We want to sell small fabrication shops a complete arc welding cell: a six-axis arm on a floor track, a two-axis positioner beside it, control cabinet, welding source and torch cleaner. They weld frames and brackets by hand and can't find welders. Plan on 150 cells a year at a mid-market price. We're machine builders with a welding and machining shop. Tooling has to pay back at that volume, and assembly is fitters with hand tools and a crane.

The arm carries 6 kg at its flange, and its wrist must reach 1.3 m from the base axis. It should return to a point within 0.2 mm. The track needs 800 mm of usable travel at 500 mm/s or better. The positioner takes 200 kg, with the centre of mass up to 100 mm above the table and 50 mm off centre. It must turn parts up to 450 mm across right round and stand them on edge either way. Table height is 650 to 850 mm for loading, and our fixtures bolt down with M12. Welding is 350 A at 60% duty with 1.2 mm wire from standard 15 kg spools (300 mm across, 100 wide, 52 bore). Nothing on the arm may snag on fixtures.

The standing equipment has to fit on 3 by 2.5 m of concrete floor with M16 anchors; the fence goes up on site. No single lift over 600 kg. Customers give us three-phase 220 V at 20 A for the controls and 380 V for the welding source. Expect 5 to 40 °C, spatter and grinding dust. The stop buttons, gate and enabling switch must take away motion, arc and gas even with one fault in the circuit.

---

**What goes where on 3 by 2.5 m**

I first decide whether the cell stands on one common base. That would keep the units aligned in transport, but I budget about 910 kg for everything and no lift may pass 600 kg. So track, positioner, cabinet and cleaner post are separate, and all but the cabinet are anchored. Cabinet, welder and cleaner stand behind the track, on the side away from the positioner.

The positioner's centre lies 810 mm from the arm's base axis. With the tool flange facing straight down and the bent torch's tip at table height on the far edge of a 450 mm part, the wrist is up to 951 mm out from the shoulder and about 630 mm above it, a distance of 1,140 mm. The arm's links give 600 + √(200² + 665²) = 1,294 mm there, which is 1,454 mm from the base axis.

**When 200 kg stands on edge**

An overhung tilt head would leave one side open. It would also put about (200 + 117) × 9.81 × 0.253 = 790 N m of tipping on one bearing and one pedestal. I carry the cradle between two pedestals instead: a reducer locates it at one end, and a self-aligning ball bearing floats at the other, so welding errors don't clamp it.

The table top is 757 mm above the floor and 192 mm above the tilt axis. The load's moment is 200 × 9.81 × 0.296 = 581 N m, and the 33 kg table adds 57 N m. The cradle hangs partly below the axis and roughly balances the table's drive. That makes about 640 N m against the reducer's 784 N m; the 1.5 kW motor gives 7.2 × 153 = 1,100 N m before losses. Turning the table needs only 200 × 9.81 × 0.05 = 98 N m when it stands on edge, so the same motor and reducer serve there and shops stock one spare.

Welding current must not return through the reducer's bearings. An 18 mm phenolic disc insulates the table, and a sprung Ø44 brush on a copper ring takes the current: 350 A over 15.2 cm² is 23 A/cm². Two rings of dowels carry torque through the disc. At the 1,960 N m peak each of the six inner pins takes 1,960 / 0.062 / 6 = 5.3 kN, or 49 MPa on 12 × 9 mm of laminate.

**Keeping the torch cable off the fixtures**

A cable hung outside the arm is cheap, but it sweeps the fixtures and winds up as J6 turns. I run it along the J4 axis, through an eye on the forearm's open side and through the hollow tool flange. The wrist therefore hangs from one side of the forearm. A fork would be stiffer, but it would make the wrist wider in corners.

The feeder sits on the elbow. A wire drum on the floor would take 15 kg off the arm, but its conduit would have to follow the track and three joints. With the spool on the upper arm it crosses only J3.

Motor and weld cables rise through J1 and J3, so both have hollow cycloidal reducers with the motor set aside on a spur pair. Acetal liners keep the wires off the metal. J2's cables loop past it, so its motor sits directly behind a plain reducer. J4 and J5 have belts and hollow strain wave units. The J5 motor lies 327 mm behind the wrist, which keeps its weight off that joint.

**Torque, joint by joint**

My weight estimates for the worst positions, with spool, feeder and 6 kg, still have to be tested:

- J2 needs 619 N m of 765, and J3 needs 189 of 196.
- J4 needs about 27 N m of 85, and J5 needs 26 of 29.
- J1 turns about a vertical axis and needs torque only to accelerate: 490 N m rated, 1,225 peak.
- J6 with 6 kg set 100 mm off its axis needs 5.9 N m of 12.

Among the arm's joints, gear play matters most at J1. The spur pair has 0.2 mm at the teeth; over the wheel's 79 mm radius and the 32.54:1 reducer, that is 0.11 mm at full reach. At J6 a sprung scissor gear takes the play out of the spur pair.

**Rails that stay straight after welding**

The bed is two 100 × 150 × 5 tubes joined by three cross members. Welding pulls it out of true, so the rail and rack seats are milled 3 mm into 15 mm plates afterwards. The rails are 500 mm apart, and the blocks on each rail 456 mm. With the arm pointing along the track, J2's peak of 1,960 N m puts 4.3 kN on a pair of blocks rated at 49.5 kN each.

A ball screw would have less play, but it would be a long screw to keep clean. A rack fed by a grease pump stands dirt better, though it lies open just inside the rail cover's edge. The motor gives 9.5 × 10 / 0.036 = 2,640 N, and I rate the drive at 2,300 N. About 300 kg moves, so it can accelerate at 7 m/s².

**Foundry, plate shop and bought parts**

Base and turret are sand-cast iron. Upper arm, elbow, forearm and wrist are sand-cast A356, because their weight loads J2 and J3. Patterns cost far less than die-casting tools, but whether they pay back at 150 a year isn't worked out yet. The castings have 1.5° draft and 3 mm on machined faces. Pedestals, cradle, bed and cabinet are cut and welded steel, machined afterwards where drives or rails sit. Five arm covers are moulded in flame-retardant PC-ABS, which is the tooling I am least sure pays back. Motors, reducers, rails, rack, chain, welder, feeder, torch, cleaner and pendant are bought.

**Current, signals and stopping**

350 A at 60% is 350 × √0.6 = 271 A steady. One heavy cable rides in the chain. Inside the arm sixteen 6 mm² wires share the current at 17 A each, because one cable would be too stiff. They have their own sleeve and can be changed alone.

Two stop loops each hold a force-guided relay. Opening either one drops a contactor, a channel of safe torque off and the brake supply. Two more relays open both channels of the welder's safety input, which stops arc, wire and gas. Reset works only once both contactors have dropped.

**Putting it together and keeping it running**

The bed is welded and milled, then takes rails, rack and carriage. The arm is built from turret to wrist on the bench, lowered onto two dowels and held by four M16 screws. On the positioner the order is drive pedestal, cradle, idler pedestal, table. Whether fitters manage all this with hand tools and a crane must be tried on the first cell. Slotted motor plates tension the belts. The cycloidal reducers have grease fill and drain plugs, so no motor comes off for a grease change. Witness holes give each rotary joint its zero again.

**Check against the brief**

- Payload 6 kg: to be tested; J3 has only 7 N m to spare and J5 only 3. If the weighed parts use that up, the joint needs a larger reducer or less weight beyond it.
- Reach 1.3 m: met, 1,454 mm.
- Return within 0.2 mm: to be tested. The track pinion alone has 0.15 mm of play, and J1's 0.11 brings it to 0.26, so programs should approach from one side with both. The reducers' own play must still be added.
- Track: met, 976 mm between the two points where the limit sensor trips, and 600 mm/s.
- 200 kg on edge, both ways: torque met, 640 of 784 N m. The table reducer's bearings then also take about 200 × 9.81 × 0.2 = 390 N m of tipping, which is to be tested.
- 450 mm parts: met, with 28 mm to each pedestal; larger parts must not overhang toward them. A Ø500 table would clear the pedestals by only 3 mm, and its tilting rim could shear a finger there or at the end stops, which stand 16 mm out of the drive pedestal. So the table is Ø420: 253 − 16 − 210 = 27 mm, where a finger needs 25. Its outer M12 holes therefore lie over the copper ring and are blind. The cradle's stop block still passes 3 mm from the drive pedestal and closes on the end stops, where it could crush a finger; its path needs a guard, still to be shaped.
- Table height and M12 fixing: met, 757 mm and 24 threaded holes.
- Standard spool: met, with a 51.7 mm hub for the 52 bore, 103 mm for the width of 100 and a cover 326 mm wide inside. 350 A at 60%: not shown; source and torch are listed at 350 A without a duty, which their makers must state; heating to be tested.
- No snagging: missed; the bare wire between spool and guide, the wire conduit, the torch cable beside the forearm and the harness loops at J2 and J3 still lie outside the arm. At J3's upper limit the motor bundle bends on about 32 mm where 38 is usual, and the fixed loop to the arm's plug on 34 where 63 is usual. Both need longer loops that reach those radii; whether the fixed one finds room in the 152 mm between chain bracket and base must still be checked. The bare wire, the torch cable and the harness loops need smooth guards, still to be shaped for all of J2's to J4's travel, and their weight may count against J3's 7 N m. No fixed guard can follow the wire conduit as J3 turns, so a sprung holder on the upper arm must draw in its slack.
- Floor: space met, about 2.5 × 2.25 m without the arm's sweep. M16 anchors: met; the cleaner post's holes are 18 mm too, as 13.5 would take only M12.
- Heaviest lift: track with arm, estimated at 490 kg; to be weighed. Safe hoisting is missed: neither has lifting eyes, so they hang in slings. Both could slip, so each needs rated eyes set out round its centre of mass, and the carriage a locking pin. That centre shifts with the carriage's place and the arm's pose, and the slings must clear the arm, so pin, pose and eyes have to be worked out together.
- Supply: 380 V met, as the welding source is a 3 × 380 V type; 220 V to be tested. 220 V at 20 A is 7.6 kVA for 10.2 kW of motors, which relies on them not all working hard together. So the motion computer must be set to cap their summed shaft power at 4 kW, at some cost in speed: 7.6 kVA less 0.6 for the 24 V supply, at an assumed power factor of 0.7 and efficiency of 0.85, leaves 4.2 kW.
- Spatter, dust and temperature: to be tested, above all at the open rack and at the copper ring, which lies only 8 mm inside the table's rim. If dirt gets to them, the rack needs a cover and the rim a lip.
- Stops with one fault: two channels throughout; to be tested by fault insertion.
- Price and tooling payback: not costed. Patterns, moulds and bought parts must be quoted, and the buyer asked for the price in figures.

The model below doesn't have the longer loops, the guards, the sprung holder, the lifting eyes, the locking pin or the power cap. I won't release it before all of them are made.

design.py (build123d, millimetres) builds the pieces and their assembly, and ends with product, the parts list, where each made piece names the folder of its shop programs. Its other words: bodies: what moves as one, the first standing still; joins: how the copies of a body hold; joints: a tree, each at 0 in the pose drawn; stops: copies that meet at the end of a range; couples: gears, screws, belts and cables; springs: their two ends; cables: drawn only; order: each copy with the way it comes from, and how far; show: about six seconds of the product at work; stands: false if it is held, hung or bolted down; mounted: what a wall, door or bench holds; beside: lies by the product; yearly: how many are made in a year; spec: the ratings, loads, sizes and flows of such a product; drives: what moves each axis; tools: tool points with their payload; harnesses: wires and cables with their ends, holds and runs, cut to length; tolerances: datums, sizes and fits that matter, by piece. Part 1 of 7:

FILE: design.py
"""Arc welding cell: a six-axis hollow-wrist arm on a floor track, a two-axis positioner, cabinet, welder and torch cleaner."""

import math
from functools import cache
from typing import NamedTuple

from build123d import *


ORANGE, GREY, BLACK = "#ff4722 paint", "#403f3d paint", "#222222 paint"
X, Y, Z = Vector(1, 0, 0), Vector(0, 1, 0), Vector(0, 0, 1)
ADD, CUT, KEEP = Mode.ADD, Mode.SUBTRACT, Mode.INTERSECT
DRAFT = 1.5  # degrees, on sand castings
CAST_FILLET = 4  # where cast bodies meet
STOCK = 3  # left on cast faces that are machined
LEAD_IN = 0.6  # chamfer at the mouth of each seat
EDGE_BREAK = 0.3  # milled on table, carriage and rail plates; all other cut edges that a hand meets are brushed or dressed to it before coating
PLAY = 0.04  # comes off a pilot or shaft that slips into its seat
PRESS, COLLAR_PRESS = 0.03, 0.09  # interference of the J6 pinion, which is warmed to go on, and of a guide tube

# All screws are set with medium thread locker; faces that shut in grease, and the arm's covers, with flange sealant.
# Metric coarse threads: pitch, tap drill, clearance hole, ISO 4762 head, counterbore, hexagon key.
PITCH = {3: 0.5, 4: 0.7, 5: 0.8, 6: 1, 8: 1.25, 10: 1.5, 12: 1.75, 16: 2}
TAP_DRILL = {3: 2.5, 4: 3.3, 5: 4.2, 6: 5, 8: 6.8, 10: 8.5, 12: 10.2, 16: 14}
CLEARANCE = {3: 3.4, 4: 4.5, 5: 5.5, 6: 6.6, 8: 9, 10: 11, 12: 13.5, 16: 18}
HEAD = {3: 5.5, 4: 7, 5: 8.5, 6: 10, 8: 13, 10: 16, 12: 18, 16: 24}
COUNTERBORE = {3: 6.5, 4: 8, 5: 10, 6: 11, 8: 15, 10: 18, 12: 20, 16: 30}
HEX_KEY = {3: 2.5, 4: 3, 5: 4, 6: 5, 8: 6, 10: 8, 12: 10, 16: 14}
BUTTON_HEAD = {3: 5.7, 4: 7.6, 5: 9.5, 6: 10.5}  # ISO 7380
LOW_HEAD = {12: 7}  # DIN 7984
WASHER_M12 = (13, 24, 2.5)  # ISO 7089
KEYS = {10: (3, 1.2), 14: (5, 2), 19: (6, 2.5), 22: (6, 2.5), 32: (10, 3), 8: (3, 1.2)}  # DIN 6885: width, height over the shaft


# Faces, by the way they look. Outlines on near() are (x, z), on front() (y, z).
def top(z, x=0, y=0):
    return Plane((x, y, z), X, Z)


def under(z, x=0, y=0):
    return Plane((x, y, z), X, -Z)


def near(y, x=0, z=0):
    return Plane((x, y, z), X, -Y)


def far(y, x=0, z=0):
    return Plane((x, y, z), X, Y)


def front(x, y=0, z=0):
    return Plane((x, y, z), Y, X)


def back(x, y=0, z=0):
    return Plane((x, y, z), Y, -X)


def spun(face, angle):
    return Plane(face.location * Rot(0, 0, angle))


def polar(r, angle):
    return r * math.cos(math.radians(angle)), r * math.sin(math.radians(angle))


def ring(d, count, start=0):
    return [polar(d / 2, start + 360 * k / count) for k in range(count)]


def grid(xs, ys):
    return [(x, y) for x in xs for y in ys]


def both(v):
    return -v, v


def rect(x0, x1, y0, y1, r=0):
    """A rectangle as an outline: a list of corner circles (x, y, radius), anticlockwise; a hollow corner's radius is negative."""
    return [(x0 + r, y0 + r, r), (x1 - r, y0 + r, r), (x1 - r, y1 - r, r), (x0 + r, y1 - r, r)]


def square(side, r=0):
    return rect(*both(side / 2), *both(side / 2), r)


CENTRE = [(0, 0)]


class Cut(NamedTuple):
    """A machined feature that enters at a face: drill, ream (H7), mark, tap, tap through, sink (flat drill), pocket, seat (H7),
    back (a spot face cut through its hole), slot (points: its two centres), face, flank or lane (points: two corners), or lap (points: an outline)."""

    kind: str
    face: Plane
    d: float
    depth: float
    points: list = CENTRE
    countersunk: bool = False

    @property
    def chamfered(self):
        return self.countersunk or self.kind == "seat"


def faced(face, x0, x1, y0, y1, stock=STOCK + 1):
    return Cut("face", face.offset(stock), 0, stock, [(x0, y0), (x1, y1)])


def spot(face, d, stock=STOCK + 1, points=CENTRE):
    return Cut("pocket", face.offset(stock), d, stock, points)


def lane(face, x0, x1, y0, y1, depth):
    return Cut("lane", face, 0, depth, [(x0, y0), (x1, y1)])


def zero_mark(face):
    """A witness hole. The two at a joint stand in line at its zero, which gives the encoder back its turn count"""
    return Cut("mark", face.offset(1), 3, 3.5)


def on_rim(face, r, angle):
    """The face that looks outward from a circle."""
    return Plane(face.location * Rot(0, 0, angle) * front(r).location)


class Screws(NamedTuple):
    """A pattern of screws whose heads bear on a face and which clamp the thickness grip."""

    face: Plane
    points: list
    m: int
    length: int
    grip: float
    standard: str = "ISO4762"

    def on(self, seat):
        return self._replace(face=Plane(Location(seat) * self.face.location))

    def clear(self):
        return Cut("drill", self.face, CLEARANCE[self.m], self.grip, self.points)

    def sunk(self, depth):
        return Cut("sink", self.face.offset(depth), COUNTERBORE[self.m], depth, self.points)

    def tapped(self, through=0):
        depth = through or self.length - self.grip + math.ceil(2 * PITCH[self.m])
        return Cut("tap through" if through else "tap", self.face.offset(-self.grip), self.m, depth, self.points)

    def places(self):
        return [self.face.location * Pos(x, y) for x, y in self.points]


class Dowels(NamedTuple):
    """ISO 2338 pins that are set into a face and stand so far out of it."""

    face: Plane
    points: list
    d: int
    length: int
    out: float

    def on(self, seat):
        return self._replace(face=Plane(Location(seat) * self.face.location))

    def seats(self, through=0):
        return Cut("ream", self.face, self.d, through or self.length - self.out, self.points)

    def mates(self, through=0):
        """The holes of the piece that goes over them."""
        return Cut("ream", Plane(self.face.location * under(0).location), self.d, through or self.out + 1, [(x, -y) for x, y in self.points])

    def slotted_mates(self, travel=1):
        """As mates, but the last is a slot that points to the pin before it, or else to the pilot in the middle."""
        holes = self.mates()
        *rounds, last = holes.points
        way = (Vector(last) - Vector((rounds or CENTRE)[-1])).normalized()
        slot = holes._replace(kind="slot", points=[tuple(Vector(last) + way * shift)[:2] for shift in both(travel / 2)])
        return [*[holes._replace(points=[p]) for p in rounds], slot]

    def places(self):
        return [self.face.location * Pos(x, y, self.out - self.length) for x, y in self.points]


def set_screw(shaft, z, m, length):
    """Bears on a keyed shaft, square to the key."""
    return Screws(far(shaft / 2 + length, 0, z), CENTRE, m, length, 0, "ISO4026")


def hub_thread(screw, above=0):
    """The thread of a set screw, from the hub's outside into its bore."""
    return Cut("tap through", screw.face.offset(above), screw.m, above + screw.length + 1)


class Gear(NamedTuple):
    module: float
    teeth: int
    width: float

    @property
    def r(self):
        return self.module * self.teeth / 2


BACKLASH = 0.05  # of the module, on each wheel

# ---------------------------------------------------------------- bought drives


class Motor(NamedTuple):
    """An AC servo. Its flange lies on z = 0, its shaft points up, its sockets look along +x."""

    name: str
    watts: int
    torque: float
    side: float
    length: float
    flange: float
    pilot: float
    circle: float
    m: int
    shaft: float
    shaft_length: float
    cap: float
    cap_length: float
    plugs: tuple
    kg: float

    def screws(self, length):
        return Screws(under(-self.flange), ring(self.circle, 4, 45), self.m, length, self.flange)

    @property
    def sockets(self):
        """The mouths of the power and the encoder socket."""
        return front(self.side / 2 + SOCKET_HEIGHT, 0, -0.52 * self.length), front(self.cap / 2 + SOCKET_HEIGHT, 0, self.cap_length / 2 - self.length)

    @property
    def inside(self):
        """Bearing diameter and width, and the heights at which the rear bearing and the brake's room begin."""
        body = self.length - self.cap_length
        return round(2.2 * self.shaft), round(0.55 * self.shaft), round(-0.72 * body), -body

    @property
    def seal(self):
        """Bore, diameter and width of the oil seal in the pilot."""
        return self.shaft, self.shaft + 8, SEAL_WIDTH


SOCKET_HEIGHT, PILOT_HEIGHT = 5, 3
TRACK_MOTOR = Motor("Track motor", 2000, 9.5, 130, 228, 12, 110, 145, 8, 22, 50, 92, 46, ("M23 6", "M12 8"), 10.5)
MAIN_MOTOR = Motor("Main motor", 1500, 7.2, 130, 170, 12, 110, 145, 8, 22, 50, 88, 32, ("M17 7", "M12 8"), 7)  # J1, tilt, table
J2_MOTOR = Motor("J2 motor", 2000, 9.5, 130, 177, 12, 110, 145, 8, 22, 50, 88, 32, ("M17 7", "M12 8"), 8.4)
J3_MOTOR = Motor("J3 motor", 750, 2.4, 80, 135, 8, 70, 90, 5, 19, 35, 70, 26, ("M12 power 6", "M12 8"), 3)
J4_MOTOR = Motor("J4 motor", 600, 1.91, 60, 145, 8, 50, 70, 4, 14, 30, 54, 24, ("M12 power 6", "M12 8"), 2.1)  # runs to 6,000 rpm
J5_MOTOR = Motor("J5 motor", 200, 0.64, 60, 105, 8, 50, 70, 4, 14, 30, 54, 24, ("M12 power 6", "M12 8"), 1.3)
J6_MOTOR = Motor("J6 motor", 100, 0.32, 40, 92, 5, 30, 46, 3, 8, 22, 36, 18, ("Micro-Fit 2x3", "JST PHD 2x4"), 0.6)
MOTORS = [TRACK_MOTOR, MAIN_MOTOR, J2_MOTOR, J3_MOTOR, J4_MOTOR, J5_MOTOR, J6_MOTOR]
SEALED_MOTORS = [MAIN_MOTOR, J2_MOTOR, J3_MOTOR]  # their shafts run in a reducer's grease, which an oil seal keeps from brake and encoder


class Reducer(NamedTuple):
    """A joint reducer with its main bearing. Its flange seats on z = 0, its output looks up."""

    name: str
    what: str
    ratio: float
    od: float
    flange: float
    body: float
    depth: float
    case_bolts: tuple  # circle, count, thread, length
    out_d: float
    out_z: float
    out_bolts: tuple  # circle, count, thread
    bore: float
    in_d: float
    in_z: float  # the input's end, below the seat
    in_bolts: tuple  # circle, count, thread; none where the motor's shaft is keyed into it
    kg: float

    @property
    def case_screws(self):
        circle, count, m, length = self.case_bolts
        return Screws(top(self.flange), ring(circle, count, 180 / count), m, length, self.flange)

    def out_screws(self, grip, length):
        circle, count, m = self.out_bolts
        return Screws(top(self.out_z + grip), ring(circle, count, 180 / count), m, length, grip)

    def in_screws(self, grip, length):
        circle, count, m = self.in_bolts
        return Screws(under(-self.in_z - grip), ring(circle, count), m, length, grip)

    @property
    def out_threads(self):
        return self.out_screws(0, 2 * self.out_bolts[2]).tapped()

    @property
    def in_threads(self):
        return self.in_screws(0, 2 * self.in_bolts[2] + RECESS).tapped()

    @property
    def race(self):
        """Outside diameter of main bearing and seal, the bearing's width, and the top of the case."""
        return self.out_d + round(0.6 * (self.body - self.out_d)), round(0.3 * self.out_z), self.out_z - SPIGOT - 1

    @property
    def bearing_heights(self):
        """A cycloidal unit runs in an angular contact pair, a strain wave unit in one crossed roller bearing."""
        _, width, rim = self.race
        return [rim - SEAL_WIDTH - 1 - width] + [6 - self.depth] * ("cycloidal" in self.what)


SPIGOT, SEAL_WIDTH = 4, 4  # how deep an output is centred in its link; the reducer's own lip seal
RECESS = 2  # how deep the end of an input is centred in its wheel or pulley
SEAL_SQUEEZE, SEAL_PRESS = 0.6, 0.3  # of a lip on its shaft; of a seal in its seat
J1_REDUCER = Reducer("J1 reducer", "cycloidal reducer, hollow unit 50C, 32.54 to 1, 490 N m", 32.54, 222, 22, 184, 20, (204, 8, 10, 35), 150, 48, (116, 6, 12), 57, 80, 30, (69, 4, 5), 14.6)
J2_REDUCER = Reducer("J2 reducer", "cycloidal reducer 80N, 101 to 1, 784 N m", 101, 190, 22, 158, 20, (174, 12, 8, 35), 124, 56, (76, 9, 12), 22, 36, 26, (), 9.3)
J3_REDUCER = Reducer("J3 reducer", "cycloidal reducer, large-bore hollow unit 20C, 36.57 to 1, 196 N m, bore 53", 36.57, 166, 18, 138, 20, (152, 12, 6, 30), 112, 34, (84, 8, 8), 53, 73, 32, (64, 4, 4), 6.5)
J4_REDUCER = Reducer("J4 reducer", "strain wave reducer, large-bore hollow unit 45, 50 to 1, 176 N m, bore 57", -50, 195, 16, 160, 44, (180, 8, 6, 30), 134, 32, (100, 6, 8), 57, 78, 116, (68, 4, 4), 8.8)
J5_REDUCER = Reducer("J5 reducer", "strain wave reducer, sealed high-torque wrist unit 17, 80 to 1, 29 N m, bore 19", -80, 84, 7, 64, 28.5, (74, 8, 3, 14), 54, 20, (40, 8, 3), 19, 32, 37.5, (25.5, 4, 3), 0.9)
POSITIONER_REDUCER = Reducer("Positioner reducer", "cycloidal reducer 80E, 153 to 1, 784 N m", 153, 222, 22, 188, 12, (205, 12, 8, 35), 154, 59, (100, 6, 12), 22, 36, 19, (), 13.1)
REDUCERS = [J1_REDUCER, J2_REDUCER, J3_REDUCER, J4_REDUCER, J5_REDUCER, POSITIONER_REDUCER]


class Gearbox(NamedTuple):
    """A planetary gearbox. Its output flange lies on z = 0; the motor sits under it."""

    name: str
    ratio: int
    motor: Motor
    side: float
    length: float
    flange: float
    pilot: float
    circle: float
    m: int
    shaft: float
    shaft_length: float
    kg: float

    def screws(self, length):
        return Screws(under(-self.flange), ring(self.circle, 4, 45), self.m, length, self.flange)

    @property
    def motor_screws(self):
        return self.motor.screws(25 if self.motor.m == 8 else 10).on(top(-self.length))


TRACK_GEARBOX = Gearbox("Track gearbox", 10, TRACK_MOTOR, 130, 169, 14, 90, 150, 10, 32, 78, 9)
J6_GEARBOX = Gearbox("J6 gearbox", 25, J6_MOTOR, 56, 44, 5, 30, 66, 4, 10, 16, 0.4)
GEARBOXES = [TRACK_GEARBOX, J6_GEARBOX]
J6_GEARBOX_SCREWS = J6_GEARBOX.screws(16)

# HTD 3M belts, 9 wide
BELT_PITCH, BELT_WIDTH, BELT_BACK, BELT_LAND, BELT_TOOTH = 3, 9, 0.8, 0.38, 1.1
PULLEY_WIDTH, PULLEY_FLANGE = 13, 1.2
PULLEY_SET_SCREW = set_screw(J5_MOTOR.shaft, PULLEY_WIDTH / 2, 4, 10)
PULLEY_THREAD = hub_thread(PULLEY_SET_SCREW, 6)
MOTOR_PULLEY, J4_PULLEY, J5_PULLEY = 48, 96, 48  # teeth
J4_BELT, J5_BELT = 156, 268  # teeth


def pitch_radius(teeth):
    return teeth * BELT_PITCH / (2 * math.pi)


def belt_centres(belt, wheel):
    free = (belt - (wheel + MOTOR_PULLEY) / 2) * BELT_PITCH
    return (free + math.sqrt(free**2 - 8 * (pitch_radius(wheel) - pitch_radius(MOTOR_PULLEY)) ** 2)) / 4


# Plates that tension the belts. Their slots run along the belt: lengthwise at J5, crosswise at J4
MOTOR_PLATE, MOTOR_PLATE_T, MOTOR_PLATE_SLOTS = rect(-56, 56, -31, 31, 6), 5, grid(both(47), both(20))
MOTOR_PLATE_THREADS = J5_MOTOR.screws(12).tapped(MOTOR_PLATE_T)
# Angle that a harness is tied to
TIE_T, TIE_WIDTH, TIE_X, TIE_HEIGHT, TIE_AT = 3, 14, 15, 42, 31
TIE_SCREW = Screws(top(TIE_T), CENTRE, 5, 10, TIE_T)
EYE_BOLT_THREAD, EYE_BOLT_SHANK = 10, 17  # DIN 580 M10
ROUND_SOCKET_HOLE = 20
ROUND_SOCKET_SCREWS = Screws(top(3), [(-10, -10), (10, 10)], 3, 6, 3)  # M23 flange socket
HEAVY_SOCKET_WINDOW, HEAVY_SOCKET_INSERT = rect(-30, 30, -17.5, 17.5, 2), rect(-27, 27, -14, 14, 2)  # housing size 10B
HEAVY_SOCKET_SCREWS = Screws(top(4), grid(both(41.5), both(16)), 4, 8, 4)
HEAVY_SOCKET_HEIGHT, ROUND_SOCKET_HEIGHT, SOCKET_BACK = 28, 20, 10
CODING_KEY, MOTOR_CODE, SIGNAL_CODE = rect(-2, 2, 14.5, 17.5), -20, 20  # a key in the housing lets only its own plug in
WELD_TERMINAL_HOLE, WELD_TERMINAL_FLANGE, WELD_STUD_D = 30, 40, 18
WELD_TERMINAL_SCREWS = Screws(top(6), grid(both(15), both(15)), 5, 10, 6)
# Each use has its own insert and key, so that no plug goes into its neighbour's socket: series, shell, contacts, the key's angle
ROUND_SOCKETS = {"Motor socket": ("M23 power, 630 V", 22, 8, 180), "Round socket": ("M23 signal, 125 V", 22, 17, 0), "Encoder socket": ("M23 signal, 125 V", 22, 9, 80),
                 "Feeder socket": ("M23 signal, 125 V", 22, 12, 120), "Sensor socket": ("M12 A-coded, 30 V", 12, 8, 45)}
SOCKET_SCREWS = {"Heavy socket": HEAVY_SOCKET_SCREWS, "Signal socket": HEAVY_SOCKET_SCREWS, "Weld terminal": WELD_TERMINAL_SCREWS,
                 **dict.fromkeys([*ROUND_SOCKETS, "Gas coupling"], ROUND_SOCKET_SCREWS)}
EARTH_STACK = 2  # serrated washer and ring terminal
EARTH_SCREW = Screws(top(EARTH_STACK), CENTRE, 6, 8, EARTH_STACK)  # bonds a casting or weldment to the earth core


def socket_threads(sockets, t):
    """The tapped holes for (piece, seat) sockets in a plate."""
    return [SOCKET_SCREWS[piece].on(seat).tapped(t) for piece, seat in sockets]


# ---------------------------------------------------------------- arm: axes and pose

FOOT_AT = (0, 790, 270)
SHOULDER_OUT, SHOULDER_UP, UPPER_ARM, ELBOW_OFFSET, FOREARM, FLANGE_AT = 160, 445, 600, 200, 665, 215
J2_POSE, J5_POSE = -41, 70  # forward from upright; down from the forearm, which is level
J2_LIMITS, J3_LIMITS = (-75, 135), (-156, 94)
ARM = Pos(FOOT_AT)
BASE = ARM * Rot(0, 0, 90)  # its sockets face the cable chain
UPPER = ARM * Pos(SHOULDER_OUT, 0, SHOULDER_UP) * Rot(0, J2_POSE, 0)
ELBOW = UPPER * Pos(0, 0, UPPER_ARM) * Rot(0, -J2_POSE, 0)
FORE = ELBOW * Pos(0, 0, ELBOW_OFFSET)
WRIST = FORE * Pos(FOREARM, 0, 0) * Rot(0, J5_POSE, 0)

# Spur stages
J1_PINION, J1_WHEEL = Gear(2, 26, 16), Gear(2, 79, 16)
J3_PINION, J3_WHEEL = Gear(1.5, 24, 13), Gear(1.5, 72, 13)
J6_PINION, J6_WHEEL = Gear(1.5, 34, 7), Gear(1.5, 62, 12)
J1_CENTRES, J3_CENTRES, J6_CENTRES = J1_PINION.r + J1_WHEEL.r, J3_PINION.r + J3_WHEEL.r, J6_PINION.r + J6_WHEEL.r
J1_PINION_HUB, J3_PINION_HUB = (42, 30), (31, 21)  # diameter, length over all
J1_SET_SCREW, J3_SET_SCREW = set_screw(MAIN_MOTOR.shaft, 23, 6, 10), set_screw(J3_MOTOR.shaft, 17, 4, 6)
J1_WHEEL_SCREWS, J3_WHEEL_SCREWS = J1_REDUCER.in_screws(10 - RECESS, 20), J3_REDUCER.in_screws(8 - RECESS, 16)
J6_SCISSOR, J6_PINION_HUB = J6_PINION._replace(width=5), (18 - PLAY, 12.1)
SCISSOR_BORE, SCISSOR_ROOM = J6_PINION_HUB[0] + PLAY, (38, 2.8)
SCISSOR_WIRE, SCISSOR_RING_R, SCISSOR_MOUTH, SCISSOR_HOOK_R, SCISSOR_HOOK, SCISSOR_PRELOAD = 2.5, 17.5, 38, 3, 4, 15
SCISSOR_PIN_D = 3
SCISSOR_PIN_AT = Vector(SCISSOR_RING_R - SCISSOR_HOOK_R - SCISSOR_HOOK / 2, -SCISSOR_HOOK_R - (SCISSOR_WIRE + SCISSOR_PIN_D) / 2).rotate(Axis.Z, SCISSOR_MOUTH)
PINION_PIN = Dowels(top(J6_PINION.width), [(SCISSOR_PIN_AT.X, SCISSOR_PIN_AT.Y)], SCISSOR_PIN_D, 6, SCISSOR_WIRE)
SCISSOR_PIN = PINION_PIN._replace(face=top(J6_SCISSOR.width - SCISSOR_ROOM[1]))
SCISSOR_WASHER = (4.3, 22, 1.5)
SCISSOR_SCREW = Screws(top(J6_GEARBOX.shaft_length + 3.6), CENTRE, 4, 12, 3.6)

# End stops of J1 to J3: a block on the base and pegs on the upper arm meet the sleeved heads of class 12.9 screws, just past the controller's limits
STOP_PEG_D, STOP_SLEEVE, OVERTRAVEL = 26, (HEAD[16] - SEAL_PRESS, 34, 16), 1
STOP_SCREW = Screws(top(0), CENTRE, 16, 25, 0)
J1_STOP_R = 152
J2_STOP_R, J2_PEG_ANGLES, J2_PEG_END = 125, (135, 72), -64
J3_STOP_R, J3_STOP_ANGLE, J3_PEG_END = 104, 36, -68


def stop_angles(r, limits):
    """How far a stop stands round from its peg while the joint is at zero, for each end of the travel."""
    apart = OVERTRAVEL + 2 * math.degrees(math.asin((STOP_PEG_D + STOP_SLEEVE[1]) / 4 / r))
    return [limit + way * apart for limit, way in zip(limits, both(1))]


J2_STOPS = [Plane(near(-59, SHOULDER_OUT, SHOULDER_UP).location * Pos(polar(J2_STOP_R, peg - turn))) for peg, turn in zip(J2_PEG_ANGLES, stop_angles(J2_STOP_R, J2_LIMITS))]
J3_STOP = near(-63, *polar(J3_STOP_R, J3_STOP_ANGLE))
J3_PEG_ANGLES = [J3_STOP_ANGLE - turn for turn in stop_angles(J3_STOP_R, J3_LIMITS)]

# Seats of the drives, each in the frame of the link that carries it
J1_SEAT = under(152)
J1_MOTOR_SEAT = spun(under(230, -J1_CENTRES), -90)
J2_SEAT = near(-58, SHOULDER_OUT, SHOULDER_UP)
J2_MOTOR_SEAT = spun(near(-22, SHOULDER_OUT, SHOULDER_UP), -90)
J3_SEAT = near(-32)
J3_MOTOR_SEAT = spun(near(33, -J3_CENTRES), 90)
J4_SEAT = front(190, 0, ELBOW_OFFSET)
J4_MOTOR_SEAT = spun(front(45, belt_centres(J4_BELT, J4_PULLEY), ELBOW_OFFSET), -90)
J5_SEAT = far(-62, FOREARM)
J5_MOTOR_UP = 46
J5_BELT_SLANT = math.degrees(math.asin(J5_MOTOR_UP / belt_centres(J5_BELT, J5_PULLEY)))
J5_MOTOR_AT = FOREARM - polar(belt_centres(J5_BELT, J5_PULLEY), J5_BELT_SLANT)[0]
J5_MOTOR_SEAT = spun(near(-82, J5_MOTOR_AT, J5_MOTOR_UP), 180)
J6_SEAT = front(165, 0, -J6_CENTRES)

# Tubes that line the hollow reducers: bore, diameter, length, collar diameter
COLLAR = 4
J1_TUBE, J3_TUBE, J4_TUBE, J5_TUBE = (50, 55, 128, 66), (47, 52, 102, 62), (50, 55, 178, 66), (15, 17.5, 80, 24)
LARGE_SEAL, SMALL_SEAL = (55, 72, 8), (52, 68, 8)  # DIN 3760
TUBE_END, SEAL_NOSE = (0.5, 1.5), (1.9, 7)  # depth and length of a tube's lead-in; against a seal's lip, the 15 degree cone of DIN 3760
# A liner with a rounded mouth snaps into each end of the J1 and J3 tubes, so that no wire touches metal: diameter, length
J1_LINER, J3_LINER = (J1_TUBE[0], 70), (J3_TUBE[0], 57)
LINER_WALL, LINER_MOUTH, LINER_HEAD = 1.5, 4, 7
LINER_BARB = [(-0.5, 0), (0.4, 3), (0.4, 4), (0, 4.8)]  # lead-in, crest and back: height, and distance from the tip
BARB_GROOVE, LINER_GAP = (0.5, 12), 2  # depth and width of the groove in a tube that takes both barbs; gap between the two tips
BARB_ROOM = 2 * BARB_GROOVE[0]  # the hole before a tube's collar is this much wider than its bore, and lets the barb pass
# Fill and drain of the reducers' grease: mouth, and depth to the gear room
GREASE_PLUG = Screws(top(-2), CENTRE, 8, 8, 0, "ISO4026")
J1_GREASE_PORTS = [(top(233, 16, 52), 34), (Plane(Rot(0, 0, 60) * front(140, 0, 183).location), 56)]
J2_GREASE_PORTS = [(on_rim(near(-31, SHOULDER_OUT, SHOULDER_UP), 101, angle), 48) for angle in (-15, 150)]
J3_GREASE_PORTS = [(far(35, 20, -42), 21), (under(-86, 0, 2), 28)]


def port_cuts(ports):
    return [cut for mouth, depth in ports for cut in (Cut("drill", mouth, TAP_DRILL[GREASE_PLUG.m], depth), Cut("tap", mouth, GREASE_PLUG.m, 13))]


# ---------------------------------------------------------------- base

FOOT, FOOT_T, FOOT_HOLES = 300, 22, 260
BASE_D, BASE_HEIGHT, BASE_WALL, DECK_UNDER, DECK_TOP = 258, 170, 8, 86, 108
BASE_RIBS, BASE_RIB_TOE, BASE_RIB_HEIGHT = (33, 57, 123), 172, 112  # degrees each way from the front
SOCKET_BOX, SOCKET_BOX_HEIGHT, SOCKET_FACE = rect(-213, -100, -84, 84, 12), 128, -208
SOCKET_WINDOW = rect(-66, 66, 14, 100, 8)
BATTERY_WINDOW = rect(-198, -138, -58, 58, 6)
J1_STOP = rect(-24, 24, 110, 166, 8)
J1_MARK, J3_MARK = 35, -30  # where the zero marks stand round these joints
FOOT_SCREWS = Screws(top(FOOT_T), grid(both(FOOT_HOLES / 2), both(FOOT_HOLES / 2)), 16, 40, FOOT_T)
FOOT_DOWELS = Dowels(top(0), [(135, -95), (-135, 95)], 12, 30, 12)
J1_OUT_SCREWS = J1_REDUCER.out_screws(18, 35).on(J1_SEAT)
SOCKET_PLATE, SOCKET_PLATE_T = rect(-78, 78, 3, 120, 5), 4
SOCKET_PLATE_SCREWS = Screws(back(SOCKET_FACE - SOCKET_PLATE_T, 0, 60), grid(both(73), both(46)), 4, 12, SOCKET_PLATE_T)
ARM_POWER_SOCKET = back(SOCKET_FACE - SOCKET_PLATE_T, -16, 34)
ARM_SIGNAL_SOCKET, ARM_SENSOR_SOCKET, ARM_WELD_SOCKET, ARM_GAS_SOCKET = [back(SOCKET_FACE - SOCKET_PLATE_T, y, z) for y, z in ((49, 70), (14, 73), (-46, 77), (49, 36))]
ARM_SOCKETS = {"Heavy socket": ARM_POWER_SOCKET, "Round socket": ARM_SIGNAL_SOCKET, "Sensor socket": ARM_SENSOR_SOCKET, "Weld terminal": ARM_WELD_SOCKET, "Gas coupling": ARM_GAS_SOCKET}
BATTERY_LID, BATTERY_LID_T = rect(-205, -134, -78, 78, 6), 3
BATTERY_LID_SCREWS = Screws(top(SOCKET_BOX_HEIGHT + BATTERY_LID_T, -168), grid([0], both(72)), 4, 10, BATTERY_LID_T, "ISO7380")
BOARD_T, STANDOFF = 1.6, 8
BATTERY_BOARD, BATTERY_BOARD_HOLES = rect(-54, 54, -27, 27, 2), grid(both(49), both(22))
CELL_ROWS, CELL_PEGS = (1.5, -17), [(-23.2, 6), (23.2, -6)]  # two AA holders
BATTERY_BOARD_SEAT = spun(under(SOCKET_BOX_HEIGHT - STANDOFF, -168), 90)
BASE_TIES = {"base": spun(under(DECK_UNDER, -92, 26), 90)}
BASE_EARTH = under(DECK_UNDER, -45, 80)
BASE_CUTS = [
    faced(under(0), -216, 153, -168, 153),
    spot(under(DECK_UNDER), 212),
    faced(top(BASE_HEIGHT), -135, 135, -135, 166),
    spot(top(DECK_TOP), 176),
    Cut("seat", top(DECK_TOP), J1_REDUCER.out_d, SPIGOT),
    Cut("seat", top(DECK_TOP - SPIGOT), J1_TUBE[3], COLLAR),
    Cut("pocket", top(DECK_TOP - SPIGOT - COLLAR), J1_TUBE[0] + BARB_ROOM, 15),
    J1_OUT_SCREWS.on(Rot(0, 0, -90)).clear(),
    Cut("drill", under(0), CLEARANCE[16], FOOT_T + 2, FOOT_SCREWS.points),
    FOOT_SCREWS.sunk(4),
    SOCKET_PLATE_SCREWS.tapped(),
    BATTERY_LID_SCREWS.tapped(),
    *[TIE_SCREW.on(seat).tapped() for seat in BASE_TIES.values()],
    EARTH_SCREW.on(BASE_EARTH).tapped(),
    FOOT_DOWELS.mates(),
    zero_mark(on_rim(top(BASE_HEIGHT - 8), BASE_D / 2, J1_MARK - 90)),
]

# ---------------------------------------------------------------- turret

TURRET_DISC = [(0, 149), (112, 149), (113, 171), (136, 174), (140, 177), (140, 199), (134, 205), (116, 207), (104, 224), (0, 226)]
MOTOR_DECK, MOTOR_DECK_HALF = rect(-180, 40, 178, 233, 12), 73
SHOULDER_PLATE = [(42, 208, 12), (148, 208, 12), (SHOULDER_OUT, SHOULDER_UP, 101), (52, 350, 20)]
SHOULDER_BACK = [(55, 205, 14), (104, 205, 14), (140, 290, 14), (56, 330, 14)]  # buttress on the far side
SHOULDER_POCKET = [(64, 246, 10), (106, 246, 10), (124, 286, 10), (66, 314, 10)]
RIB_POCKET = [(0, 238, 10), (96, 238, 10), (100, 246, 10), (0, 284, 10)]
SHOULDER_RIB = [(near(-54), [(-16, 205, 12), (110, 205, 12), (128, 256, 12), (-15, 308, 12)]),
                (near(-90), [(-15, 205, 11), (86, 205, 11), (104, 250, 11), (-13, 296, 11)]),
                (near(-118), [(-14, 205, 10), (52, 205, 10), (58, 236, 10), (-8, 262, 10)])]
TURRET_LUG = rect(110, 180, 172, 203, 6)
J1_STOP_SEAT = under(175, J1_STOP_R)
RISER_AT, RISER_PAD, RISER_PAD_Y = (-35, 205), rect(-78, 8, 178, 232, 10), 146  # feeds the casting
HOOD = [(-182, 190, 20), (8, 190, 20), (8, 396, 20), (-140, 376, 32), (-166, 300, 32)]
HOOD_WALL, HOOD_FAR, MOULD_DRAFT = 3, 60, 1
SHUT_OFF = 3  # degrees, on free edges along the pull, where the mould's halves shut on each other
HOOD_CUT = [(-220, 150, 8), (60, 150, 8), (60, 290, 8), (-29, 322, 8), (-53, 242, -5), (-94, 221, 8), (-112, 216, -5), (-220, 203, 8)]  # clears the turret's deck and rib
HOOD_OPENINGS = [(rect(0, 50, 280, 434, 8), 122), (rect(-34, 30, 370, 430, 6), 84)]  # toward the shoulder, and for the harness: outline, depth
HOOD_SCREWS = Screws(near(-MOTOR_DECK_HALF - HOOD_WALL), [(-166, 219), (-122, 219)], 5, 12, HOOD_WALL, "ISO7380")
HOOD_HOLE = (-114, 328)
TURRET_TIES = {"riser": spun(far(-22, 46, 352), 180), "shoulder": spun(far(-22, 68, 416), 180)}
TURRET_CUTS = [
    faced(J1_SEAT, -116, 116, -116, 116),
    Cut("seat", J1_SEAT, J1_REDUCER.body, J1_REDUCER.depth + 1),
    Cut("pocket", J1_SEAT.offset(-J1_REDUCER.depth - 1), 170, 27),
    Cut("seat", under(200), LARGE_SEAL[1], LARGE_SEAL[2]),
    Cut("pocket", under(208), 58, 27),
    J1_REDUCER.case_screws.on(J1_SEAT).tapped(),
    spot(J1_STOP_SEAT, STOP_SLEEVE[1] + 2),
    STOP_SCREW.on(J1_STOP_SEAT).tapped(29),
    spot(top(230, -J1_CENTRES), 182),
    Cut("seat", top(230, -J1_CENTRES), MAIN_MOTOR.pilot, PILOT_HEIGHT + 1),
    Cut("pocket", top(226, -J1_CENTRES), 60, 48),
    MAIN_MOTOR.screws(25).on(J1_MOTOR_SEAT).tapped(),
    spot(J2_SEAT, 204),
    Cut("seat", J2_SEAT, J2_REDUCER.body, J2_REDUCER.depth + 1),
    J2_REDUCER.case_screws.on(J2_SEAT).tapped(),
    spot(far(-22, SHOULDER_OUT, SHOULDER_UP), 184),
    Cut("seat", J2_SEAT.offset(-J2_REDUCER.depth - 1), J2_MOTOR.pilot, 19),
    J2_MOTOR.screws(25).on(J2_MOTOR_SEAT).tapped(15),
    *port_cuts(J1_GREASE_PORTS + J2_GREASE_PORTS),
    faced(far(RISER_PAD_Y, *RISER_AT), -44, 44, -28, 28),
    HOOD_SCREWS.tapped(),
    *[TIE_SCREW.on(seat).tapped() for seat in TURRET_TIES.values()],
    *[cut for seat in J2_STOPS for cut in (spot(seat, STOP_SLEEVE[1] + 2), STOP_SCREW.on(seat).tapped(J2_MOTOR_SEAT.origin.Y - seat.origin.Y))],
    zero_mark(on_rim(top(183), 140, J1_MARK)),
    zero_mark(front(SHOULDER_OUT + 100.5, -48, SHOULDER_UP)),
]

# ---------------------------------------------------------------- upper arm, drawn upright about J2

UPPER_OUTLINE = [(0, 0, 103), (205, 235, -180), (145, 470, -120), (0, UPPER_ARM, 67), (42, 430, 150)]
UPPER_PARTING, UPPER_BACK, UPPER_WALL, UPPER_EDGE = -96, -82, 7, 12
# The crown: how far the near face stands out (as y) along the arm
UPPER_CROWN = [(-158, -110), (-158, 30), (-172, 200), (-172, 340), (-130, 492), (-130, 680)]
UPPER_ROOM = [(-80, 128, 14), (24, 128, 14), (205, 235, -189), (145, 470, -129), (6, 530, 14), (-62, 515, 14), (42, 430, 141)]
J2_RECESS, J2_RECESS_FLOOR = [(0, 0, 85), (4, 166, 12), (-72, 160, 12)], -148
J2_CORE_WINDOW, CABLE_WINDOW, CABLE_WINDOW_D = rect(-66, 6, 118, 156, 10), (-28, 152), 54
J3_COVER, J3_FACE, J3_COVER_HEIGHT = [(0, UPPER_ARM, 54), (-60, 514, 18), (-4, 512, 18)], -130, 9
GATE_LAND, GATE_LAND_HEIGHT = rect(-6, 6, 0, 2), 2  # a cover whose rim seats has its gate on a flat on its underside
J3_COVER_GATE = near(J3_FACE, -9, 494)
J3_WINDOW = [(0, UPPER_ARM, 50), (-46, 522, 14), (-14, 522, 14)]
J3_DISC, J3_DISC_FACE = 160, -62
UPPER_LUGS = [rect(20, 72, 164, 192, 5), rect(10, 58, 476, 506, 5), rect(-134, -90, 144, 166, 5), rect(-124, -70, 518, 540, 5)]
UPPER_LUG_HOLES = Cut("drill", far(UPPER_PARTING), 6.6, 28, [(62, -178), (48, -491), (-125, -155), (-114, -529)])  # hold it on the mill
CLAMP_PADS = [(-70, 428, -156), (-28, 432, -156), (-36, 232, -176), (-56, 204, -176)]  # x, z, face
J2_OUT_SCREWS = J2_REDUCER.out_screws(18 + WASHER_M12[2], 35).on(spun(near(-58), J2_POSE))
J3_OUT_SCREWS = J3_REDUCER.out_screws(18, 30).on(spun(near(-32, 0, UPPER_ARM), J2_POSE))
J2_COVER_T = 2
J2_COVER_SCREWS = Screws(near(J2_RECESS_FLOOR - J2_COVER_T), [(52, -52), (-52, -52), (-72, 104), (30, 104)], 4, 8, J2_COVER_T, "ISO7380")
J3_COVER_SCREWS = Screws(near(J3_FACE - 4), [(-67, 516), (5, 508)], 4, 10, 4, "ISO7380")
UPPER_TIES = {"upper": far(UPPER_BACK, CABLE_WINDOW[0] - 38, CABLE_WINDOW[1]), "upper weld": spun(far(UPPER_BACK, CABLE_WINDOW[0] + 38, CABLE_WINDOW[1]), 180)}
UPPER_EARTH = far(UPPER_BACK, -82, 315)
# The wire spool rides on the upper arm, so that its conduit has only J3 to cross
SPOOL_PAD_AT, SPOOL_PAD_D, SPOOL_PAD_T, SPOOL_FOOT_T = (-40, 232), 92, 16, 8
SPOOL_PAD = far(UPPER_BACK + 2, *SPOOL_PAD_AT)
SPOOL_FOOT_SCREWS = Screws(top(SPOOL_FOOT_T), ring(72, 4, 45), 6, 20, SPOOL_FOOT_T)
UPPER_ARM_CUTS = [
    UPPER_LUG_HOLES,
    Cut("pocket", far(UPPER_BACK + 1), 193, 10),
    Cut("pocket", far(UPPER_BACK - 9), 162, 19),
    Cut("seat", far(-110), J2_REDUCER.out_d, SPIGOT),
    spot(far(J3_DISC_FACE, 0, UPPER_ARM), J3_DISC + 4, 7),
    Cut("seat", far(J3_DISC_FACE, 0, UPPER_ARM), J3_REDUCER.out_d, SPIGOT),
    Cut("seat", far(J3_DISC_FACE - SPIGOT, 0, UPPER_ARM), J3_TUBE[3], COLLAR),
    Cut("pocket", far(J3_DISC_FACE - SPIGOT - COLLAR, 0, UPPER_ARM), J3_TUBE[0] + BARB_ROOM, 18),
    Cut("pocket", near(J2_RECESS_FLOOR), 102, 16),
    J2_OUT_SCREWS.clear(),
    Cut("pocket", near(J3_FACE - 1, 0, UPPER_ARM), 101, 47),
    J3_OUT_SCREWS.clear(),
    J2_COVER_SCREWS.tapped(),
    J3_COVER_SCREWS.tapped(UPPER_WALL),
    *[Cut("tap", near(y, x, z), 6, 7) for x, z, y in CLAMP_PADS],
    *[TIE_SCREW.on(seat).tapped(UPPER_WALL) for seat in UPPER_TIES.values()],
    EARTH_SCREW.on(UPPER_EARTH).tapped(UPPER_WALL),
    spot(SPOOL_PAD, SPOOL_PAD_D + 6),
    SPOOL_FOOT_SCREWS.on(SPOOL_PAD).tapped(SPOOL_PAD_T),
    zero_mark(front(UPPER_OUTLINE[0][2], UPPER_PARTING + 2)),
    zero_mark(on_rim(near(J3_DISC_FACE - 8, 0, UPPER_ARM), J3_DISC / 2 - 1, J3_MARK)),
]

# ---------------------------------------------------------------- elbow housing, about J3

ELBOW_BARREL = [(0, 0, 86), (32, 79, 9), (-50, 79, 9), (-108, 38, 12), (-108, -38, 12)]
ELBOW_NECK = [(78, -6, 12), (188, 98, 12), (188, 150, 12), (78, 150, 12)]
ELBOW_POCKET = [(126, 10, 8), (186, 66, 8), (164, 78, 8), (108, 78, 8), (104, 44, 8)]
ELBOW_LUG = [(-166, -52, 6), (-110, -46, 6), (-110, 2, 6), (-140, 2, 6)]
DRUM_D, DRUM_BACK, DRUM_FRONT, DRUM_WALL, DRUM_WEB = 226, 58, 214, 12, 168
DRUM_PAD = rect(156, 194, 300, 331, 4)
BELT_CASE = [(0, ELBOW_OFFSET, DRUM_D / 2 - 1), (belt_centres(J4_BELT, J4_PULLEY), ELBOW_OFFSET, 44)]
BELT_CASE_END = 98
ELBOW_PLATE_T = 8
ELBOW_PLATE = [BELT_CASE[0], (156, 150, 12), (156, 250, 12)]
ELBOW_PLATE_SCREWS = Screws(back(DRUM_BACK - ELBOW_PLATE_T, 0, ELBOW_OFFSET), [*[polar(106, a) for a in (70, 140, 220, 290)], (162, 0)], 4, 16, ELBOW_PLATE_T)
J4_PLATE_SCREWS = Screws(under(0), MOTOR_PLATE_SLOTS, 4, 12, MOTOR_PLATE_T).on(J4_MOTOR_SEAT)
J4_PULLEY_SCREWS = J4_REDUCER.in_screws(PULLEY_WIDTH - RECESS, 20)
SIDE_COVER = [(130, 106, 8), (154, 106, 8), (154, 298, 8), (67, 298, 8), (67, 182, 8)]
SIDE_COVER_RIM, SIDE_COVER_FACE, SIDE_COVER_BOSS, BELT_WINDOW = -66, -162, -116, (110, 204)
SIDE_COVER_SCREWS = Screws(near(SIDE_COVER_BOSS - 4), [(78, 236), (142, 168)], 5, 12, 4)
FEEDER_PAD, FEEDER_TRAY_T = 85, 3
FEEDER_TRAY_SCREWS = Screws(top(FEEDER_PAD + FEEDER_TRAY_T), grid((-44, 28), (-2, 22)), 6, 12, FEEDER_TRAY_T)
ELBOW_TIES = {"elbow": spun(far(35, 46, 52), 180)}
ELBOW_HOLES = [Cut("drill", near(-30), 6.6, 44, [(-146, -36)]), Cut("drill", near(-16), 6.6, 32, [(175, 322)])]  # for hose clamps
J4_CASE_THREADS = J4_REDUCER.case_screws.on(J4_SEAT).tapped(J4_SEAT.origin.X - DRUM_WEB)
ELBOW_CUTS = [
    *ELBOW_HOLES,
    spot(J3_SEAT, 172, 20),
    Cut("seat", J3_SEAT, J3_REDUCER.body, J3_REDUCER.depth + 1),
    Cut("pocket", J3_SEAT.offset(-J3_REDUCER.depth - 1), 118, 26),
    Cut("seat", near(15), SMALL_SEAL[1], SMALL_SEAL[2]),
    Cut("pocket", near(22), J3_TUBE[1] + 3, 15),
    J3_REDUCER.case_screws.on(J3_SEAT).tapped(),
    spot(far(33, -J3_CENTRES), 114),
    Cut("seat", far(33, -J3_CENTRES), J3_MOTOR.pilot, PILOT_HEIGHT + 1),
    Cut("pocket", far(29, -J3_CENTRES), 43, 34),
    J3_MOTOR.screws(20).on(J3_MOTOR_SEAT).tapped(),
    *port_cuts(J3_GREASE_PORTS),
    faced(front(DRUM_FRONT, 0, ELBOW_OFFSET), -115, 115, -115, 115, 6),
    Cut("pocket", front(DRUM_FRONT, 0, ELBOW_OFFSET), 202, DRUM_FRONT - 190),
    Cut("seat", J4_SEAT, J4_REDUCER.body, 190 - DRUM_WEB + 1),
    J4_CASE_THREADS,
    Cut("lap", back(DRUM_BACK - 4, 0, ELBOW_OFFSET), 0, 4, [(y, 0, r + 2) for y, _, r in BELT_CASE]),
    ELBOW_PLATE_SCREWS.tapped(),
    SIDE_COVER_SCREWS.tapped(),
    Cut("pocket", near(-114, *BELT_WINDOW), 50, 20),
    Cut("flank", far(36), 0, 72, [(-62, -FEEDER_PAD), (48, -FEEDER_PAD - 4)]),
    FEEDER_TRAY_SCREWS.tapped(),
    *[TIE_SCREW.on(seat).tapped() for seat in ELBOW_TIES.values()],
    spot(J3_STOP, STOP_SLEEVE[1] + 6),
    STOP_SCREW.on(J3_STOP).tapped(),
    zero_mark(on_rim(near(-24), ELBOW_BARREL[0][2] - 0.5, J3_MARK)),
    zero_mark(top(ELBOW_OFFSET + DRUM_D / 2 - 4.5, DRUM_FRONT - 8)),
]

# ---------------------------------------------------------------- forearm, along J4

FOREARM_ROOT, FOREARM_WEB = 218, 238
BEAM = [(231, -77, 16), (372, -69, 24), (482, -56, -40), (FOREARM, 0, 47), (416, 13, 80), (231, 77, 16)]
BEAM_PARTING, BEAM_BACK, BEAM_FLOOR, BEAM_FACE, BEAM_WALL = -74, -66, -82, -118, 11
COWL = [(247, -60, 32), (258, -60, 32), (348, 36, 32), (348, 60, 32), (247, 60, 32)]
COWL_FAR, TUNNEL = 82, rect(-64, 72, -80, 80, 24)
FOREARM_COVER, FOREARM_COVER_HEIGHT, COVER_WALL = [(max(x, FOREARM_ROOT + r), z, r - 1) for x, z, r in BEAM], 22, 2.5
FOREARM_COVER_SCREWS = Screws(near(BEAM_FACE - 4), [(250, -86), (360, -86), (250, 86), (410, 86), (570, -24), (570, 59), (FOREARM + 40.5, 0)], 4, 12, 4)
FOREARM_COVER_SLOTS, COVER_SLOT = FOREARM_COVER_SCREWS.points[-3:], 6  # the holes at the wrist end are slots, as the moulding's length scatters
FOREARM_COVER_GATE = near(BEAM_FACE, 330, -92)
WEB_T, WEB_SPOT = FOREARM_WEB - FOREARM_ROOT - SPIGOT, 2  # the cored side of the web is spot-faced under each screw head
J4_OUT_SCREWS = J4_REDUCER.out_screws(WEB_T - WEB_SPOT, 30).on(front(190))
J5_PLATE_SCREWS = Screws(top(MOTOR_PLATE_T), MOTOR_PLATE_SLOTS, 4, 12, MOTOR_PLATE_T).on(J5_MOTOR_SEAT)
J5_MOTOR_WINDOW = rect(J5_MOTOR_AT - 39, J5_MOTOR_AT + 35, J5_MOTOR_UP - 32, J5_MOTOR_UP + 32, 5)
J5_PULLEY_SCREWS = J5_REDUCER.in_screws(PULLEY_WIDTH - RECESS, 18)
J6_LEAD_WINDOW = rect(300, 372, -58, -22, 14)
LEAD_GROMMET_SEAT, LEAD_GROMMET_T, LEAD_GROMMET_BORE = near(BEAM_FLOOR, 340, -40), 8, 6.5  # shuts the belt's room round the J6 leads
FOREARM_TIES = {"beam": spun(near(BEAM_FLOOR, 560, 22), -90), "web": front(FOREARM_WEB, -48)}
# The torch cable slides in an eye that holds it to the open side of the forearm, so that the J6 motor's cap swings past it
CABLE_EYE, EYE_T, EYE_WIDTH, EYE_HOLE, EYE_BORE = front(460, 66, 5), 3, 42, 32, 26
EYE_SCREWS = Screws(far(BEAM_BACK + EYE_T, CABLE_EYE.origin.X - 14, CABLE_EYE.origin.Z), grid([0], both(11)), 5, 10, EYE_T)
FOREARM_CUTS = [
    faced(back(FOREARM_ROOT), -124, 84, -95, 95),
    Cut("seat", back(FOREARM_ROOT), J4_REDUCER.out_d, SPIGOT),
    Cut("seat", back(FOREARM_ROOT + SPIGOT), J4_TUBE[3], COLLAR),
    Cut("pocket", back(FOREARM_ROOT + SPIGOT + COLLAR), J4_TUBE[0] + 2, 13),
    Cut("drill", back(FOREARM_ROOT + SPIGOT), CLEARANCE[8], WEB_T, J4_OUT_SCREWS.points),
    Cut("back", front(FOREARM_WEB), HEAD[8] + 1, WEB_SPOT, J4_OUT_SCREWS.points),
    faced(near(BEAM_FACE), 212, 716, -95, 95),
    FOREARM_COVER_SCREWS.tapped(),
    J5_PLATE_SCREWS.tapped(),
    faced(J5_SEAT, -46, 46, -46, 46),
    Cut("seat", J5_SEAT, J5_REDUCER.body, 21),
    J5_REDUCER.case_screws.on(J5_SEAT).tapped(),
    EYE_SCREWS.tapped(),
    TIE_SCREW.on(FOREARM_TIES["beam"]).tapped(),
    TIE_SCREW.on(FOREARM_TIES["web"]).tapped(WEB_T),
    zero_mark(top(90, 250)),
    zero_mark(under(-47, FOREARM, BEAM_PARTING - 2)),
]

# ---------------------------------------------------------------- wrist, about its centre; x runs to the flange

WRIST_CHEEK, WRIST_CHEEK_Y = [(0, 0, 42), (172, -35, 4), (172, 32, 4)], (-46, -26)
GEAR_CASE, GEAR_CASE_BACK, GEAR_CASE_FRONT, GEAR_ROOM = [(0, 0, 57), (0, -J6_CENTRES, 39)], 165, 184, 14.5
J6_BEARING = (35, 95, 15)  # bolted crossed roller bearing
J6_BEARING_SPLIT, NOSE_T = 66, 23
NOSE_FACE = GEAR_CASE_FRONT + NOSE_T
J6_GEARS_AT = 171
J6_PINION_SEAT, SCISSOR_SPRING_SEAT = front(J6_GEARS_AT, 0, -J6_CENTRES), top(J6_PINION.width + SCISSOR_WIRE / 2)
FELT_RING = (56, 66, 2)  # rubs on the wheel's back: grease stays in and spatter out
J5_OUT_SCREWS = J5_REDUCER.out_screws(10, 16).on(spun(far(-62), -J5_POSE))
NOSE_SCREWS = Screws(front(NOSE_FACE - 5), [*[polar(52, a) for a in (50, 130)], *grid(both(36), [-50]), (0, -J6_CENTRES - 33.5)], 3, 25, NOSE_T - 5)
NOSE_DOWELS = Dowels(front(GEAR_CASE_FRONT), grid(both(44), [-33]), 4, 10, 4)
J6_BEARING_SCREWS = Screws(front(NOSE_FACE - 5), ring(83, 8, 22.5), 4, 16, J6_BEARING[2] - 5)
J6_WHEEL_SCREWS = Screws(back(J6_GEARS_AT + 5), ring(45, 4, 45), 4, 25, NOSE_FACE - J6_BEARING[2] - J6_GEARS_AT - 5)
FLANGE_D, FLANGE_BORE, FLANGE_PILOT = 80, 30, J6_BEARING[0] - PLAY
TOOL_FLANGE = [(FLANGE_BORE / 2, -3), (FLANGE_PILOT / 2 - 0.5, -3), (FLANGE_PILOT / 2, -2.5), (FLANGE_PILOT / 2, 0), (29, 0), (30, 1), (FLANGE_D / 2, 1),
               (FLANGE_D / 2, 7.5), (FLANGE_D / 2 - 0.5, 8), (FLANGE_BORE / 2 + 0.5, 8), (FLANGE_BORE / 2, 7.5)]
FLANGE_SCREWS = Screws(front(FLANGE_AT - 4.5), ring(45, 4), 4, 12, FLANGE_AT - 4.5 - NOSE_FACE)
TORCH_SCREWS = Screws(front(FLANGE_AT + 18), ring(66, 4, 45), 4, 25, 18)
TORCH_DOWEL = Dowels(front(FLANGE_AT), [(0, -33)], 4, 10, 4)  # clocks the bent torch
WRIST_LUG = rect(-7, 7, 42, 54, 2)
WRIST_CAP = [(rect(-32, 50, -109, -41, 6), 26), (rect(-31, 49, -108, -42, 11), 52), (rect(-30, 48, -107, -43, 12), 151)]  # steps, and their lengths
WRIST_CAP_WALL = 2
WRIST_CAP_WINDOW, WRIST_CAP_TONGUE = rect(25, 39, -81, -63, 4), rect(21, 24.5, -78, -66, 1)  # the motor's leads come in here and are tied
CAP_GROMMET_SEAT, CAP_GROMMET_BORE = back(GEAR_CASE_BACK - WRIST_CAP[-1][1], 30, -J6_CENTRES), 8
WRIST_CAP_SCREWS = Screws(back(GEAR_CASE_BACK - 3), [(-12, 34), (36, 30)], 3, 8, 3)
CAP_FLANGE, CAP_FLANGE_T = [(-26, -103, 6), (44, -103, 6), (46, -20, 6), (-28, -20, 6)], 8  # on the gear case; it shuts the cap's mouth against spatter
J6_LANDS = [(-34, -41), (-15, -23)]  # milled seats of gearbox and cap on the gear case's back: the near and the upper edge of each
GEAR_CASE_UNDER = -J6_CENTRES - GEAR_CASE[1][2]
WRIST_CUTS = [
    faced(front(GEAR_CASE_FRONT), -60, 60, -114, 60, 6),
    *[Cut("flank", spun(under(GEAR_CASE_UNDER, GEAR_CASE_BACK), 90), 0, z - GEAR_CASE_UNDER, [(-60, 0), (10 - y, STOCK + 1)]) for y, z in J6_LANDS],
    Cut("pocket", front(GEAR_CASE_FRONT), 2 * J6_WHEEL.r + 5, GEAR_ROOM),
    Cut("pocket", front(GEAR_CASE_FRONT, 0, -J6_CENTRES), 2 * J6_PINION.r + 6, GEAR_ROOM),
    Cut("pocket", front(GEAR_CASE_FRONT - GEAR_ROOM), 36, 9),
    Cut("seat", front(GEAR_CASE_FRONT - GEAR_ROOM, 0, -J6_CENTRES), J6_GEARBOX.pilot, 9),
    NOSE_SCREWS.tapped(),
    Cut("tap through", front(GEAR_CASE_FRONT, 0, -J6_CENTRES), J6_GEARBOX.m, GEAR_CASE_FRONT - GEAR_CASE_BACK, J6_GEARBOX_SCREWS.points),
    WRIST_CAP_SCREWS.tapped(GEAR_CASE_FRONT - GEAR_ROOM - GEAR_CASE_BACK),
    spot(near(WRIST_CHEEK_Y[0]), 90),
    Cut("seat", near(WRIST_CHEEK_Y[0]), J5_REDUCER.out_d, SPIGOT),
    Cut("seat", near(WRIST_CHEEK_Y[0] + SPIGOT), J5_TUBE[3], COLLAR),
    Cut("pocket", near(WRIST_CHEEK_Y[0] + SPIGOT + COLLAR), 20, 14),
    Cut("pocket", far(WRIST_CHEEK_Y[1] + 2), 52, 8),
    J5_OUT_SCREWS.clear(),
    NOSE_DOWELS.seats(),
    zero_mark(under(-WRIST_CHEEK[0][2], 0, WRIST_CHEEK_Y[0] + 8)),
]
NOSE_CUTS = [
    Cut("seat", front(NOSE_FACE), J6_BEARING[1], J6_BEARING[2]),
    Cut("pocket", front(NOSE_FACE - J6_BEARING[2]), 70, NOSE_T - J6_BEARING[2]),
    J6_BEARING_SCREWS.tapped(NOSE_T - J6_BEARING[2]),
    NOSE_SCREWS.sunk(5),
    NOSE_SCREWS.clear(),
    Cut("pocket", back(GEAR_CASE_FRONT, 0, -J6_CENTRES), 34, 6),
    *NOSE_DOWELS.slotted_mates(),
    zero_mark(top(GEAR_CASE[0][2], NOSE_FACE - 6)),
]
FLANGE_CUTS = [FLANGE_SCREWS.sunk(4.5), FLANGE_SCREWS.clear(), TORCH_SCREWS.tapped(FLANGE_AT - NOSE_FACE), TORCH_DOWEL.seats(FLANGE_AT - NOSE_FACE),
               zero_mark(top(FLANGE_D / 2, FLANGE_AT - 3.5))]


def wheel_cuts(gear, screws, phase, length=0):
    """Sunk screw holes of a wheel that is turned by phase to mesh; the heads lie at z = 0."""
    length = length or gear.width - RECESS
    own = screws._replace(face=spun(under(length - screws.grip), phase))
    return [own.sunk(length - screws.grip), own.clear()]


# A wheel's turn that puts a gap opposite its pinion's tooth, in degrees
J1_PHASE, J3_PHASE, J6_PHASE = 180 / J1_WHEEL.teeth, 180 / J3_WHEEL.teeth, 180 / J6_WHEEL.teeth
J6_WHEEL_HUB = (56, NOSE_FACE - J6_BEARING[2] - J6_GEARS_AT)
J1_WHEEL_CUTS, J3_WHEEL_CUTS = wheel_cuts(J1_WHEEL, J1_WHEEL_SCREWS, J1_PHASE), wheel_cuts(J3_WHEEL, J3_WHEEL_SCREWS, J3_PHASE)
J6_WHEEL_CUTS = wheel_cuts(J6_WHEEL, J6_WHEEL_SCREWS, J6_PHASE, J6_WHEEL_HUB[1])

SOCKET_PLATE_CUTS = socket_threads(ARM_SOCKETS.items(), SOCKET_PLATE_T)
BATTERY_LID_CUTS = [Cut("tap through", BATTERY_BOARD_SEAT.offset(-STANDOFF), 3, BATTERY_LID_T, BATTERY_BOARD_HOLES)]
ELBOW_PLATE_CUTS = [Cut("seat", back(DRUM_BACK - ELBOW_PLATE_T, 0, ELBOW_OFFSET), LARGE_SEAL[1], ELBOW_PLATE_T), ELBOW_PLATE_SCREWS.clear(), J4_PLATE_SCREWS.tapped(ELBOW_PLATE_T)]
J6_RACE_THREADS = [FLANGE_SCREWS.tapped(J6_BEARING[2]), J6_WHEEL_SCREWS.tapped(J6_BEARING[2])]

# ---------------------------------------------------------------- floor track

TRACK_LENGTH, TRACK_BEAM_X, END_FLANGE_T, SOLE_T, GUSSET_T = 1700, 265, 20, 12, 10
BEAM_SECTION, CROSS_SECTION = (100, 150, 5, 10), (100, 100, 4, 8)  # EN 10219: width, height, wall, corner
BEAM_TOP, TRACK_INSIDE = SOLE_T + BEAM_SECTION[1], 2 * TRACK_BEAM_X - BEAM_SECTION[0]
TRACK_FEET_AT = (85, TRACK_LENGTH / 2, TRACK_LENGTH - 85)
